Teaching, hospital and control laboratories mix, steam-sterilise, store and pour their own solutions, often in one vessel. They need a reusable, graduated one-litre glass reagent bottle with a closure, which a gloved hand can lift and pour from.

The contents are mostly water, ethanol or bleach solutions, and nothing that touches them may taint them. After a pour, no liquid may run down the outside. The closed bottle must not leak upside down. In the steriliser, the loosened closure must let vapour out and stay on. Flame, pressure and vacuum are outside its use.

The neck must take the closures, dispensers and filter tops that laboratories already own. These fit GL45 to DIN 168-1: a round thread of 45 mm and 4 mm pitch, 42.3 mm at the root, with 24 mm clear below the rim and a 30 mm bore.

The maker is a laboratory-ware works in glass and plastics and will make 200,000 a year. No piece may need hand finishing, and nothing may be glued.

| Need | Target or limit |
|---|---|
| Capacity | 1000 mL, and at least 100 mL spare to the brim |
| Scale | 100 to 900 mL in 100 mL steps, marks at least 12 mm apart, each within 50 mL |
| Height, closed | 255 mm at most (steriliser basket) |
| Width | 115 mm at most (shelf) |
| Mass, empty | 650 g at most |
| Temperature | Store at -20 °C, steam at 121 °C, sudden change of 80 K |
| Closure | Opens and closes with 3 N m at most; free within 3 turns |
| Standing | Steady on a 10° slope, empty or full |
| Works cost | 4 euros at most, complete |

## Design

**What the bottle has to survive**

Full, it weighs (0.57 + 1.0) kg × 9.81 = 15.4 N, which is a light load for the glass. Three other cases govern the design: a sudden 80 K change on the glass, 3 N m on the closure, and a seal that must work at -20 °C after many trips through steam.

**1. Borosilicate glass, because of the quench**

If the surface cools at once, its stress is at most EαΔT/(1 - ν). For borosilicate 3.3 that is 64,000 × 3.3e-6 × 80 / 0.8 = 21 MPa. Cheaper soda-lime glass would see about 65 MPa, too much for a surface scratched by use. The price limit has to be met elsewhere.

**2. A body between too tall and too squat**

- At 90 mm across, with the same wall and neck, the closed bottle comes out about 260 mm high. That misses the basket.
- At the 115 mm limit the inside is 108 mm across, and 100 mL is only 10.9 mm of height. The marks are then too close.
- I take 101 x 225 mm, the ISO 4796-1 size for 1000 mL. The inside is 94 mm across, so 100 mL is 100,000 / (π × 47²) = 14.4 mm.

The shoulder slopes at 32.5° to the axis. A low ridge at 154.5 mm lies just above the nominal fill. The bottle holds about 1015 mL up to the ridge, and the cone and bore above it add about 126 mL.

**3. Walls set by mass and by cooling**

The wall is 3.5 mm and the floor 4.5 mm. Another millimetre on the body and shoulder adds about 57 cm³ × 2.23 = 127 g, which takes the product to nearly 700 g. The inner cone runs parallel to the outer one, so the wall stays even up the shoulder. Only the neck is heavy, because GL45 fixes both its thread and its bore.

A flat blown base would rock on any sag. This one is concave and stands on a flat ring 71 mm across its outer edge.

**4. A scale that is printed, not cut or moulded**

Cut lines would weaken the glass, and moulded ones are hard to read in it. Nine white enamel lines are fired on instead, each 0.8 mm wide and about 21 mm long, with one upright line joining them. Their heights come from the volume of the inside, including the raised floor and round heel. The 900 mL line is at about 136.5 mm and the straight wall ends at about 138.5 mm, so every line prints on a cylinder.

**5. A seal without a liner**

A soft disc in the cap would seal, but it adds a piece, a second polymer against the contents, and cost. A hard, flat ceiling alone would have to match an unground rim. The cap therefore carries a thin lip that plugs the bore.

- The lip is 0.7 mm thick and 4.8 mm long. It is moulded 0.2 mm a side larger than the bore.
- From 20 to -20 °C it shrinks by 15.2 × 1.5e-4 × 40 = 0.09 mm a side, so about 0.11 mm of squeeze remains. A squeeze of 0.1 mm would leave almost nothing. This leaves out how far the PP relaxes while the bottle stands shut, which has to be measured.
- A 15° lead-in, 1 mm long, guides it into the rounded mouth.
- Once the lip is home, a 1 mm wide seat lands on the 1.2 mm flat of the rim. It ends the travel and gives a second seal.

I estimate 2.6 N on each millimetre of bore. With a friction of 0.2 that takes 2.6 × 94 × 0.2 × 15 = 0.73 N m to turn.

**6. Two and a half turns, and one to vent**

The cap's thread starts far enough up the skirt to engage only 10 mm of the neck, which is 2.5 turns. One turn back lifts the cap 4 mm. The lip reaches 2.8 mm below the rim, so it is then clear, and vapour leaves along the thread. One and a half turns still hold the cap.

The lead angle is atan(4 / (π × 45)) = 1.6°, well under the friction angle of plastic on glass, so the cap stays where it is set. At 3 N m the hand must apply 3000 / 26.3 = 114 N at the grip. The cap has 42 ribs for that.

**7. A separate edge for pouring**

A flared glass rim would have a round edge that water wets, so the last drop creeps round it. Grinding it sharp is handwork. A polypropylene (PP) ring gives a narrow edge that water wets poorly.

- Fitted, it is 41.3 mm across, inside the 42.3 mm thread root, so caps pass over it.
- Its edge is 5.9 mm above the thread and 1.85 mm inside the thread's radius. Drops fall clear of the thread once the bottle tilts more than 18°.
- Its top slopes inward and its hood reaches over the rim's outer round, so drops run back.
- A snap bead catches under the glass lip by 0.32 mm a side as moulded, and by less once the ring is stretched on. It bears on a 30° slope, which pulls the hood down.

**8. PP for both small pieces**

PP stands steam at 121 °C and the listed liquids. Polymers for hotter, dry sterilising cost more and answer no need in the brief.

**Making 200,000 a year**

- **Bottle:** blown in a split mould, with a neck ring forming thread and groove, then annealed. Working each one from tube would cost too much labour. Blowing asks for round corners and gradual wall changes.
- **Scale:** screen-printed in one colour and fired.
- **Cap:** injection moulded and gated in the middle of the top. The threaded core unscrews while eight notches in the rim hold the cap, so the thread runs out at the ceiling. Draft is 0.6°. A 0.6 mm dimple sinks the gate scar, and the ceiling swells under it to keep the roof 2 mm thick.
- **Ring:** injection moulded with its gate on the hidden underside, and stripped warm off its core. The hood is the deeper undercut, at 1.2 / 37.9 = 3.2% of the diameter.
- **Bought parts:** none.

**Putting it together**

1. Blow, anneal, print, fire, inspect and wash the bottle.
2. Press the ring on with a flat tool, flare up, until the bead snaps in all round.
3. Screw the cap on to 2 N m.
4. Leak-test samples upside down, then pack.

**Check against the brief**

| Target | Verdict |
|---|---|
| Capacity | Met: about 1140 mL to the brim, 140 mL spare |
| Scale spacing | Met: 14.4 mm; the numbers beside the lines are left to the print's artwork |
| Scale within 50 mL | To be tested: a wall 0.5 mm too thick shifts the 900 mL line by about 19 mL |
| Height, width | Met: 229 mm; under 102 mm over the scale |
| Mass | Met: 570 g |
| GL45 neck | Met for thread, bore and clear length. The collar's blend starts about 24.5 mm below the rim, so it still starts past 24 mm when the glass varies by a few tenths. With the collar 1 mm higher, the blend would start at about 23.5 mm and be 0.1 mm proud a side at 24 mm. The ring stands 0.9 mm above the rim, so a closure with a wide flat gasket needs it taken off |
| -20 °C, 121 °C, 80 K | To be tested. The program's range, -40 to 140 °C, is wider than the brief's; at 140 °C the ring's catch may be gone |
| 3 N m | To be tested: estimated 2 N m to close, 1.2 N m to open |
| Within 3 turns | Met: 2.5 |
| Venting in steam | To be tested: one turn back opens the seal and 1.5 turns still hold the cap, but the flow along the thread is not worked out |
| No leak, no run-down | To be tested, once the lip's squeeze at -20 °C is settled; pour ethanol too, as it wets PP well |
| No taint | To be tested: only borosilicate and PP touch the contents |
| 10° slope | Met: with the centre of mass taken at half height, atan(35.5 / 114.5) = 17°; it lies lower |
| Gloved lift and pour | Not shown: 15.4 N on a smooth body 101 mm across has to be tried with wet gloves |
| No glue or hand finishing | Met |
| 4 euros | Not costed; blown glass, one print colour, PP and no liner serve it |

**Trade-offs I accept, and one open point**

- In steam the ring grows 0.23 to 0.28 mm a side and goes slack. Less than 0.1 mm of catch remains, so it should be left alone until cold. A ring that gripped when hot could not be changed by hand.
- There is no relief valve. The user must loosen the cap for steam and tighten it only when cold.
- In a bore 0.1 mm a side too wide, the lip barely touches at -20 °C, and the seat has to seal. On an unground rim a hard seat can't be relied on, so this one is not accepted but open: the bore needs a closer tolerance, or the lip more squeeze, before release.
- The ring's seat is our own size, so only our spare rings fit.

design.py (build123d, millimetres) builds the pieces and their assembly, and ends with product, the parts list, where each made piece names the folder of its shop programs. Its other words: bodies: what moves as one, the first standing still; joins: how the copies of a body hold; joints: a tree, each at 0 in the pose drawn; holds_by: the pair that keeps a setting, or hand, or load; stops: copies that meet at the end of a range; order: each copy with the way it comes from, and how far; show: about six seconds of the product at work; comes_out: pulls right out; yearly: how many are made in a year; spec: the ratings, loads, sizes and flows of such a product.

FILE: design.py
"""Graduated reagent bottle, 1000 mL (ISO 4796-1), with GL45 screw cap and pouring ring."""

from math import cos, degrees, pi, radians, sin, tan

from build123d import *


# Bottle
BODY_D, BOTTLE_H, HEEL_R = 101, 225, 15
SHOULDER_Z, SHOULDER_ANGLE, SHOULDER_R = 145.5, 32.5, 24
RIDGE_D, RIDGE_Z, RIDGE_W = 92, 154.5, 4.5
NECK_D, NECK_R = 44, 8
COLLAR_D, COLLAR_W, COLLAR_BLEND = 49, 5, 1.2  # room for the blend over the collar, and for the glass to vary
WALL, FLOOR, INNER_HEEL_R, INNER_NECK_R = 3.5, 4.5, 12, 20
PUNT_D, PUNT_H, FOOT_D = 36, 4, 62  # concave base inside the standing ring
BORE_D, NECK_CLEAR = 30, 24  # GL45: bore, and clear length from the rim to the collar
RIM_R, RIM_OUTER_R = 1.8, 1  # rounded, unground rim
# GL45 to DIN 168-1 is a round thread, 44.7 on the neck and 45.3 in the cap; both are plain at one size
THREAD_D, PITCH, TURNS = 45, 4, 2.5
THREAD_Z0, THREAD_Z1 = 201.5, 220
SEAT_D, SEAT_H, CATCH_ANGLE = 38, 1.6, 30  # lip that carries the pouring ring, and the slope under it
GROOVE_D, GROOVE_Z, GROOVE_R = 37, 220.8, 1.5  # shallow, rounded groove for the ring's bead
COLLAR_Z = BOTTLE_H - NECK_CLEAR - COLLAR_BLEND - COLLAR_W / 2
SEAT_Z, CATCH = BOTTLE_H - SEAT_H, tan(radians(CATCH_ANGLE))

# Graduation in white enamel, fired on the unbroken wall; angles run from the front toward the right
MARKS_ML = range(100, 1000, 100)
MARK_END, MARK_ARC, MARK_W = 53.5, 24, 0.8
MARK_T = 0.2  # the lines stand proud, drawn thicker than the enamel's 0.02

# Screw cap, from its rim; GL45, 23.5 deep
CAP_H, CAP_D, CAP_EDGE_R = 25.5, 50.6, 2.5
BAND_D, BAND_H, BAND_BEVEL = 55, 7, 1
RIBS, RIB_D, RIB_ROOT_R, OVER_RIBS = 42, 2.6, 0.6, 52.6
ROOF, DRAFT = 2, 0.6
MOUTH_D, MOUTH_H = 49, 4  # relief that keeps the band as thin as the skirt
HEADROOM = 2  # from the glass rim to the ceiling
LIP_T, LIP_LEAD, LIP_ANGLE = 0.7, 1, 15  # thin sealing lip that plugs the bore, and its lead-in
SQUEEZE = 0.2  # drawn as moulded: the bore bends the lip in so much a side
STOP_D, STOP_W = 34.8, 1  # seat that lands on the rim once the lip is home
NOTCHES, NOTCH_W, NOTCH_D, NOTCH_H = 8, 6, 51.4, 1.2  # the mould's stripper ring holds the cap by them
DIMPLE_D, DIMPLE_FLOOR_D, DIMPLE_H = 6, 3, 0.6  # sinks the gate's scar; the ceiling swells under it
CEILING = CAP_H - ROOF
CAP_Z = BOTTLE_H + HEADROOM - CEILING
CAP_THREAD_Z0 = THREAD_Z1 - TURNS * PITCH - CAP_Z
LIP_R, STOP_Z = BORE_D / 2 + SQUEEZE, CEILING - HEADROOM
SEAL_Z = STOP_Z - RIM_R  # where the lip bears, just inside the rounded mouth
TIP_R, TIP_Z = LIP_R - LIP_LEAD * tan(radians(LIP_ANGLE)), SEAL_Z - LIP_LEAD

# Pouring ring, from its underside; drawn as moulded, and light enough to be walked on with the thumbs
RING_Z, RING_H, RING_T, RING_GRIP = 221.9, 4, 0.7, 0.05  # the glass lip stretches the hoop by its grip, a side
BEAD, BEAD_PRELOAD = 0.3, 0.15  # snap bead; it presses on the slope under the lip and draws the ring down
HOOD, HOOD_ANGLE, HOOD_EDGE = 0.6, 60, 0.3  # lies on the rim's outer round, so that drops run back on to the rim
FLARE_D, FLARE_H, FLARE_EDGE = 41.2, 1.2, 0.5  # passes the crests of the cap's thread

SLOPE, LEAN = tan(radians(SHOULDER_ANGLE)), tan(radians(DRAFT))
INNER_DROP = WALL * tan(radians(SHOULDER_ANGLE / 2))  # keeps the wall even up the cone
UP = (Align.CENTER, Align.CENTER, Align.MIN)


def on_cone(z):
    """Point of the shoulder's outer cone."""
    return BODY_D / 2 - (z - SHOULDER_Z) * SLOPE, z


def cone_z(d):
    """Height at which that cone is d across."""
    return SHOULDER_Z + (BODY_D - d) / 2 / SLOPE


# Half sections of the glass, from the axis to the rim: (r, z, corner radius)
OUTSIDE = [
    (0, PUNT_H, 0), (PUNT_D / 2, PUNT_H, 30), (FOOT_D / 2, 0, 15), (BODY_D / 2, 0, HEEL_R),  # base
    (BODY_D / 2, SHOULDER_Z, SHOULDER_R),
    (*on_cone(RIDGE_Z - RIDGE_W / 2), 2), (RIDGE_D / 2, RIDGE_Z, 2), (*on_cone(RIDGE_Z + RIDGE_W / 2), 3),  # ridge
    (NECK_D / 2, cone_z(NECK_D), NECK_R),
    (NECK_D / 2, COLLAR_Z - COLLAR_W / 2, 1.5), (COLLAR_D / 2, COLLAR_Z - COLLAR_W / 5, 1.8),  # collar bead
    (COLLAR_D / 2, COLLAR_Z + COLLAR_W / 5, 1.8), (THREAD_D / 2, COLLAR_Z + COLLAR_W / 2, 1.5),
    (THREAD_D / 2, THREAD_Z1, 0),  # thread and its lead-in
    (GROOVE_D / 2, GROOVE_Z, GROOVE_R), (GROOVE_D / 2, SEAT_Z - (SEAT_D - GROOVE_D) / 2 / CATCH, GROOVE_R),  # groove
    (SEAT_D / 2, SEAT_Z, GROOVE_R), (SEAT_D / 2, BOTTLE_H, RIM_OUTER_R),  # lip
]
INNER_BASE = [(0, PUNT_H + FLOOR, 0), (PUNT_D / 2, PUNT_H + FLOOR, 30), (FOOT_D / 2, FLOOR, 15), (BODY_D / 2 - WALL, FLOOR, INNER_HEEL_R)]
INSIDE = [
    *INNER_BASE, (BODY_D / 2 - WALL, SHOULDER_Z - INNER_DROP, SHOULDER_R - WALL),
    (BORE_D / 2, cone_z(BORE_D + 2 * WALL) - INNER_DROP, INNER_NECK_R), (BORE_D / 2, BOTTLE_H, RIM_R),
]
# Half section of the room in the cap
CAP_ROOM = [
    (0, 0, 0), (MOUTH_D / 2, 0, 0), (MOUTH_D / 2 - MOUTH_H * LEAN, MOUTH_H, 1),  # mouth
    (THREAD_D / 2, CAP_THREAD_Z0, 0), (THREAD_D / 2, CEILING, 1),  # thread, which runs out at the ceiling
    ((STOP_D + STOP_W) / 2 + HEADROOM * LEAN, CEILING, 0.5), ((STOP_D + STOP_W) / 2, STOP_Z, 0),  # seat
    ((STOP_D - STOP_W) / 2, STOP_Z, 0), ((STOP_D - STOP_W) / 2 - HEADROOM * LEAN, CEILING, 0.5),
    (LIP_R + (CEILING - SEAL_Z) * LEAN, CEILING, 0.5), (LIP_R, SEAL_Z, 1), (TIP_R, TIP_Z, 0),  # sealing lip
    (LIP_R - LIP_T, TIP_Z, 0), (LIP_R - LIP_T - (CEILING - TIP_Z) * LEAN, CEILING, 0.5),
    (DIMPLE_D / 2 + ROOF, CEILING, 2), (DIMPLE_D / 2, CEILING - DIMPLE_H, 2), (0, CEILING - DIMPLE_H, 0),  # swell under the gate
]


def outline(points):
    """Face inside a half section with rounded corners."""
    with BuildSketch() as sketch:
        with BuildLine():
            FilletPolyline([p[:2] for p in points], radius=[p[2] for p in points], close=True)
        make_face()
    return sketch.sketch


def mark_heights():
    """Level of each graduation line, from the volume of the inside."""
    r = BODY_D / 2 - WALL
    with BuildPart() as water:
        with BuildSketch(Plane.XZ):
            add(outline([*INNER_BASE, (r, SHOULDER_Z, 0), (0, SHOULDER_Z, 0)]))
        revolve(axis=Axis.Z)
    return [round(SHOULDER_Z - (water.part.volume - 1000 * ml) / (pi * r**2), 1) for ml in MARKS_ML]


def make_bottle():
    levels = mark_heights()
    at_ends = Plane.XZ.rotated((0, 0, MARK_END - 90))
    with BuildPart() as bottle:
        with BuildSketch(at_ends):
            add(outline(OUTSIDE + INSIDE[::-1]))
        revolve(axis=Axis.Z)
        # Graduation lines
        with BuildSketch(at_ends):
            with Locations([(BODY_D / 2, z) for z in levels]):
                Rectangle(2 * MARK_T, MARK_W)
        revolve(axis=-Axis.Z, revolution_arc=MARK_ARC)
        # Upright line that joins them
        with BuildSketch(at_ends.rotated((0, 0, -MARK_ARC))):
            with Locations((BODY_D / 2, (levels[0] + levels[-1]) / 2)):
                Rectangle(2 * MARK_T, levels[-1] - levels[0])
        revolve(axis=Axis.Z, revolution_arc=degrees(2 * MARK_W / BODY_D))
    return bottle.part


def make_cap():
    grip_h = CAP_H - BAND_H
    with BuildPart() as cap:
        # Ribbed grip
        with BuildSketch(Plane.XY.offset(BAND_H)) as grip:
            Circle(CAP_D / 2)
            with PolarLocations((OVER_RIBS - RIB_D) / 2, RIBS):
                Circle(RIB_D / 2)
            fillet(grip.vertices().group_by(SortBy.DISTANCE)[0], RIB_ROOT_R)
        extrude(amount=grip_h, taper=DRAFT)
        # Rounded top edge, into which the ribs run out
        with BuildSketch(Plane.XZ):
            add(outline([(0, 0, 0), (BAND_D / 2, 0, 0), (OVER_RIBS / 2 - grip_h * LEAN, CAP_H, CAP_EDGE_R), (0, CAP_H, 0)]))
        revolve(axis=Axis.Z, mode=Mode.INTERSECT)
        # Band
        with BuildSketch(Plane.XZ):
            add(outline([(0, 0, 0), (BAND_D / 2, 0, 0), (BAND_D / 2 - BAND_H * LEAN, BAND_H - BAND_BEVEL, 1),
                         (BAND_D / 2 - BAND_BEVEL, BAND_H, 0), (0, BAND_H, 0)]))
        revolve(axis=Axis.Z)
        # Inside
        with BuildSketch(Plane.XZ):
            add(outline(CAP_ROOM))
        revolve(axis=Axis.Z, mode=Mode.SUBTRACT)
        # Notches in the rim
        with PolarLocations(MOUTH_D / 2, NOTCHES):
            Box(NOTCH_D - MOUTH_D, NOTCH_W, NOTCH_H, align=UP, mode=Mode.SUBTRACT)
        # Dimple round the gate
        with BuildSketch(Plane.XZ):
            add(outline([(0, CAP_H - DIMPLE_H, 0), (DIMPLE_FLOOR_D / 2, CAP_H - DIMPLE_H, 1), (DIMPLE_D / 2, CAP_H, 0), (0, CAP_H, 0)]))
        revolve(axis=Axis.Z, mode=Mode.SUBTRACT)
    return cap.part


def make_ring():
    r, flare_z = SEAT_D / 2 - RING_GRIP, RING_H - FLARE_H
    bead_z = SEAT_Z - RING_Z - (RING_GRIP + BEAD - BEAD_PRELOAD) / CATCH
    hood_z = BOTTLE_H - RING_Z - RIM_OUTER_R * (1 - tan(radians(HOOD_ANGLE / 2)))
    edge_z = hood_z + HOOD / tan(radians(HOOD_ANGLE))
    with BuildPart() as ring:
        with BuildSketch(Plane.XZ):
            add(outline([
                (SEAT_D / 2, 0, 0), (r + RING_T, 0, 0), (r + RING_T + flare_z * LEAN, flare_z, 2),  # hoop
                (FLARE_D / 2, RING_H, 0), (FLARE_D / 2 - FLARE_EDGE, RING_H, 0),  # pouring edge
                (r - HOOD, edge_z + HOOD_EDGE, 0), (r - HOOD, edge_z, 0), (r, hood_z, RIM_OUTER_R),  # hood
                (r, bead_z + BEAD / CATCH, 0.5), (r - BEAD, bead_z, 0.3),  # snap bead over its lead-in
            ]))
        revolve(axis=Axis.Z)
    return ring.part


if __name__ == "__main__":
    assembly = Compound(children=[
        Location() * make_bottle(),  # Bottle-1
        Location((0, 0, RING_Z)) * make_ring(),  # Pouring ring-1
        Location((0, 0, CAP_Z)) * make_cap(),  # Screw cap-1
    ])

NECK_THREAD = {"male": True, "d": THREAD_D, "pitch": PITCH, "from": [0, 0, THREAD_Z1], "to": [0, 0, THREAD_Z0]}
CAP_THREAD = {"male": False, "d": THREAD_D, "pitch": PITCH, "from": [0, 0, CAP_THREAD_Z0], "to": [0, 0, CEILING]}
VENTED, FREE = 360, 360 * TURNS  # degrees from tight: the lip is out of the bore; the thread lets go
SEAL = ["Screw cap-1", "Bottle-1"]
BLUE = "#1e4496 plastic"
BY_BODY = {"grip": "Bottle-1", "at": [BODY_D / 2, 0, BOTTLE_H / 2], "source": "worked"}
BY_CAP = {"joint": "cap", "grip": "Screw cap-1", "at": [OVER_RIBS / 2, 0, CAP_Z + (BAND_H + CAP_H) / 2],
          "hold": "Bottle-1", "by": [SEAL], "source": "worked"}
LIP_TRAVEL = (RIM_R - (RIM_R - SQUEEZE) * cos(radians(LIP_ANGLE))) / sin(radians(LIP_ANGLE))
TOUCH = round(360 * LIP_TRAVEL / PITCH)  # degrees from tight at which the lip meets the mouth
SEALING = [[TOUCH, 20], [TOUCH // 2, 550], [2, 800], [0, 2000]]  # N mm; the lip rubs, then the seat lands
UNSEALING = [[0, 1200], [2, 700], [TOUCH // 2, 400], [TOUCH, 20]]  # the PP relaxes while the bottle stands shut

product = {
    "name": "Graduated reagent bottle, 1000 mL, GL45",
    "yearly": 200000,
    "pieces": {
        "Bottle": {"folder": "bottle", "material": "borosilicate glass 3.3", "finish": "#4a86c4 glass", "threads": [NECK_THREAD]},
        "Pouring ring": {"folder": "pouring_ring", "material": "PP", "finish": BLUE},
        "Screw cap": {"folder": "screw_cap", "material": "PP", "finish": BLUE, "threads": [CAP_THREAD]},
    },
    "bodies": {"bottle": ["Bottle-1", "Pouring ring-1"], "cap": ["Screw cap-1"]},
    "joins": [["Pouring ring-1", "Bottle-1", "snap"]],
    # Once the thread lets go, the cap is lifted clear by hand; the joint ends there
    "joints": [{"name": "cap", "type": "screw", "on": "bottle", "moves": "cap", "at": [0, 0, BOTTLE_H], "axis": [0, 0, 1],
                "pitch": PITCH, "range": [0, FREE], "comes_out": True, "holds_by": SEAL}],
    "stops": [{"joint": "cap", "at": 0, "between": SEAL}],  # the seat lands on the rim
    "order": [
        {"put": ["Bottle-1"]},
        {"put": ["Pouring ring-1"], "from": [0, 0, 1], "travel": 10},
        {"put": ["Screw cap-1"], "from": [0, 0, 1], "travel": 25},
    ],
    "show": [{"move": {"cap": FREE}, "seconds": 3}, {"move": {"cap": 0}, "seconds": 3}],
    "spec": {
        "size": [BODY_D, BODY_D, CAP_Z + CAP_H], "grams": 570,
        "mates": [["Bottle-1", "GL45 neck"], ["Screw cap-1", "GL45 cap"]],
        "wetted": ["Bottle-1", "Pouring ring-1", "Screw cap-1"],
        "meets": ["water", "ethanol", "bleach", "autoclave"], "range_c": [-40, 140],
        "loads": [{"joint": "cap", "newton_metres": 3}],
        # Past the open seal, vapour leaves along the thread's play; the path ends under the cap
        "flows": [{"of": "water", "in": [0, 0, COLLAR_Z], "out": [(FLARE_D + THREAD_D) / 4, 0, BOTTLE_H],
                   "open": {"cap": VENTED}, "shut": {"cap": 0}}],
        "acts": [
            {"act": "lift", "mate": "bench", **BY_BODY, "by": ["weight"], "curve": [[0, 5.6], [100, 5.6]]},
            {"act": "screw cap open", **BY_CAP, "from": 0, "to": FREE, "curve": [*UNSEALING, [FREE, 10]]},
            # Pouring also tilts the bottle by 55 to 125 degrees; only its full weight is given
            {"act": "lift full to pour", "mate": "bench", **BY_BODY, "by": ["weight of the liquid"], "curve": [[0, 15.4], [100, 15.4]]},
            {"act": "screw cap close", **BY_CAP, "from": FREE, "to": 0, "curve": [[FREE, 10], *SEALING]},
            {"act": "loosen cap for steam", **BY_CAP, "from": 0, "to": VENTED, "curve": [*UNSEALING, [VENTED, 10]]},
            {"act": "tighten cap when cold", **BY_CAP, "from": VENTED, "to": 0, "curve": [[VENTED, 10], *SEALING]},
        ],
    },
}
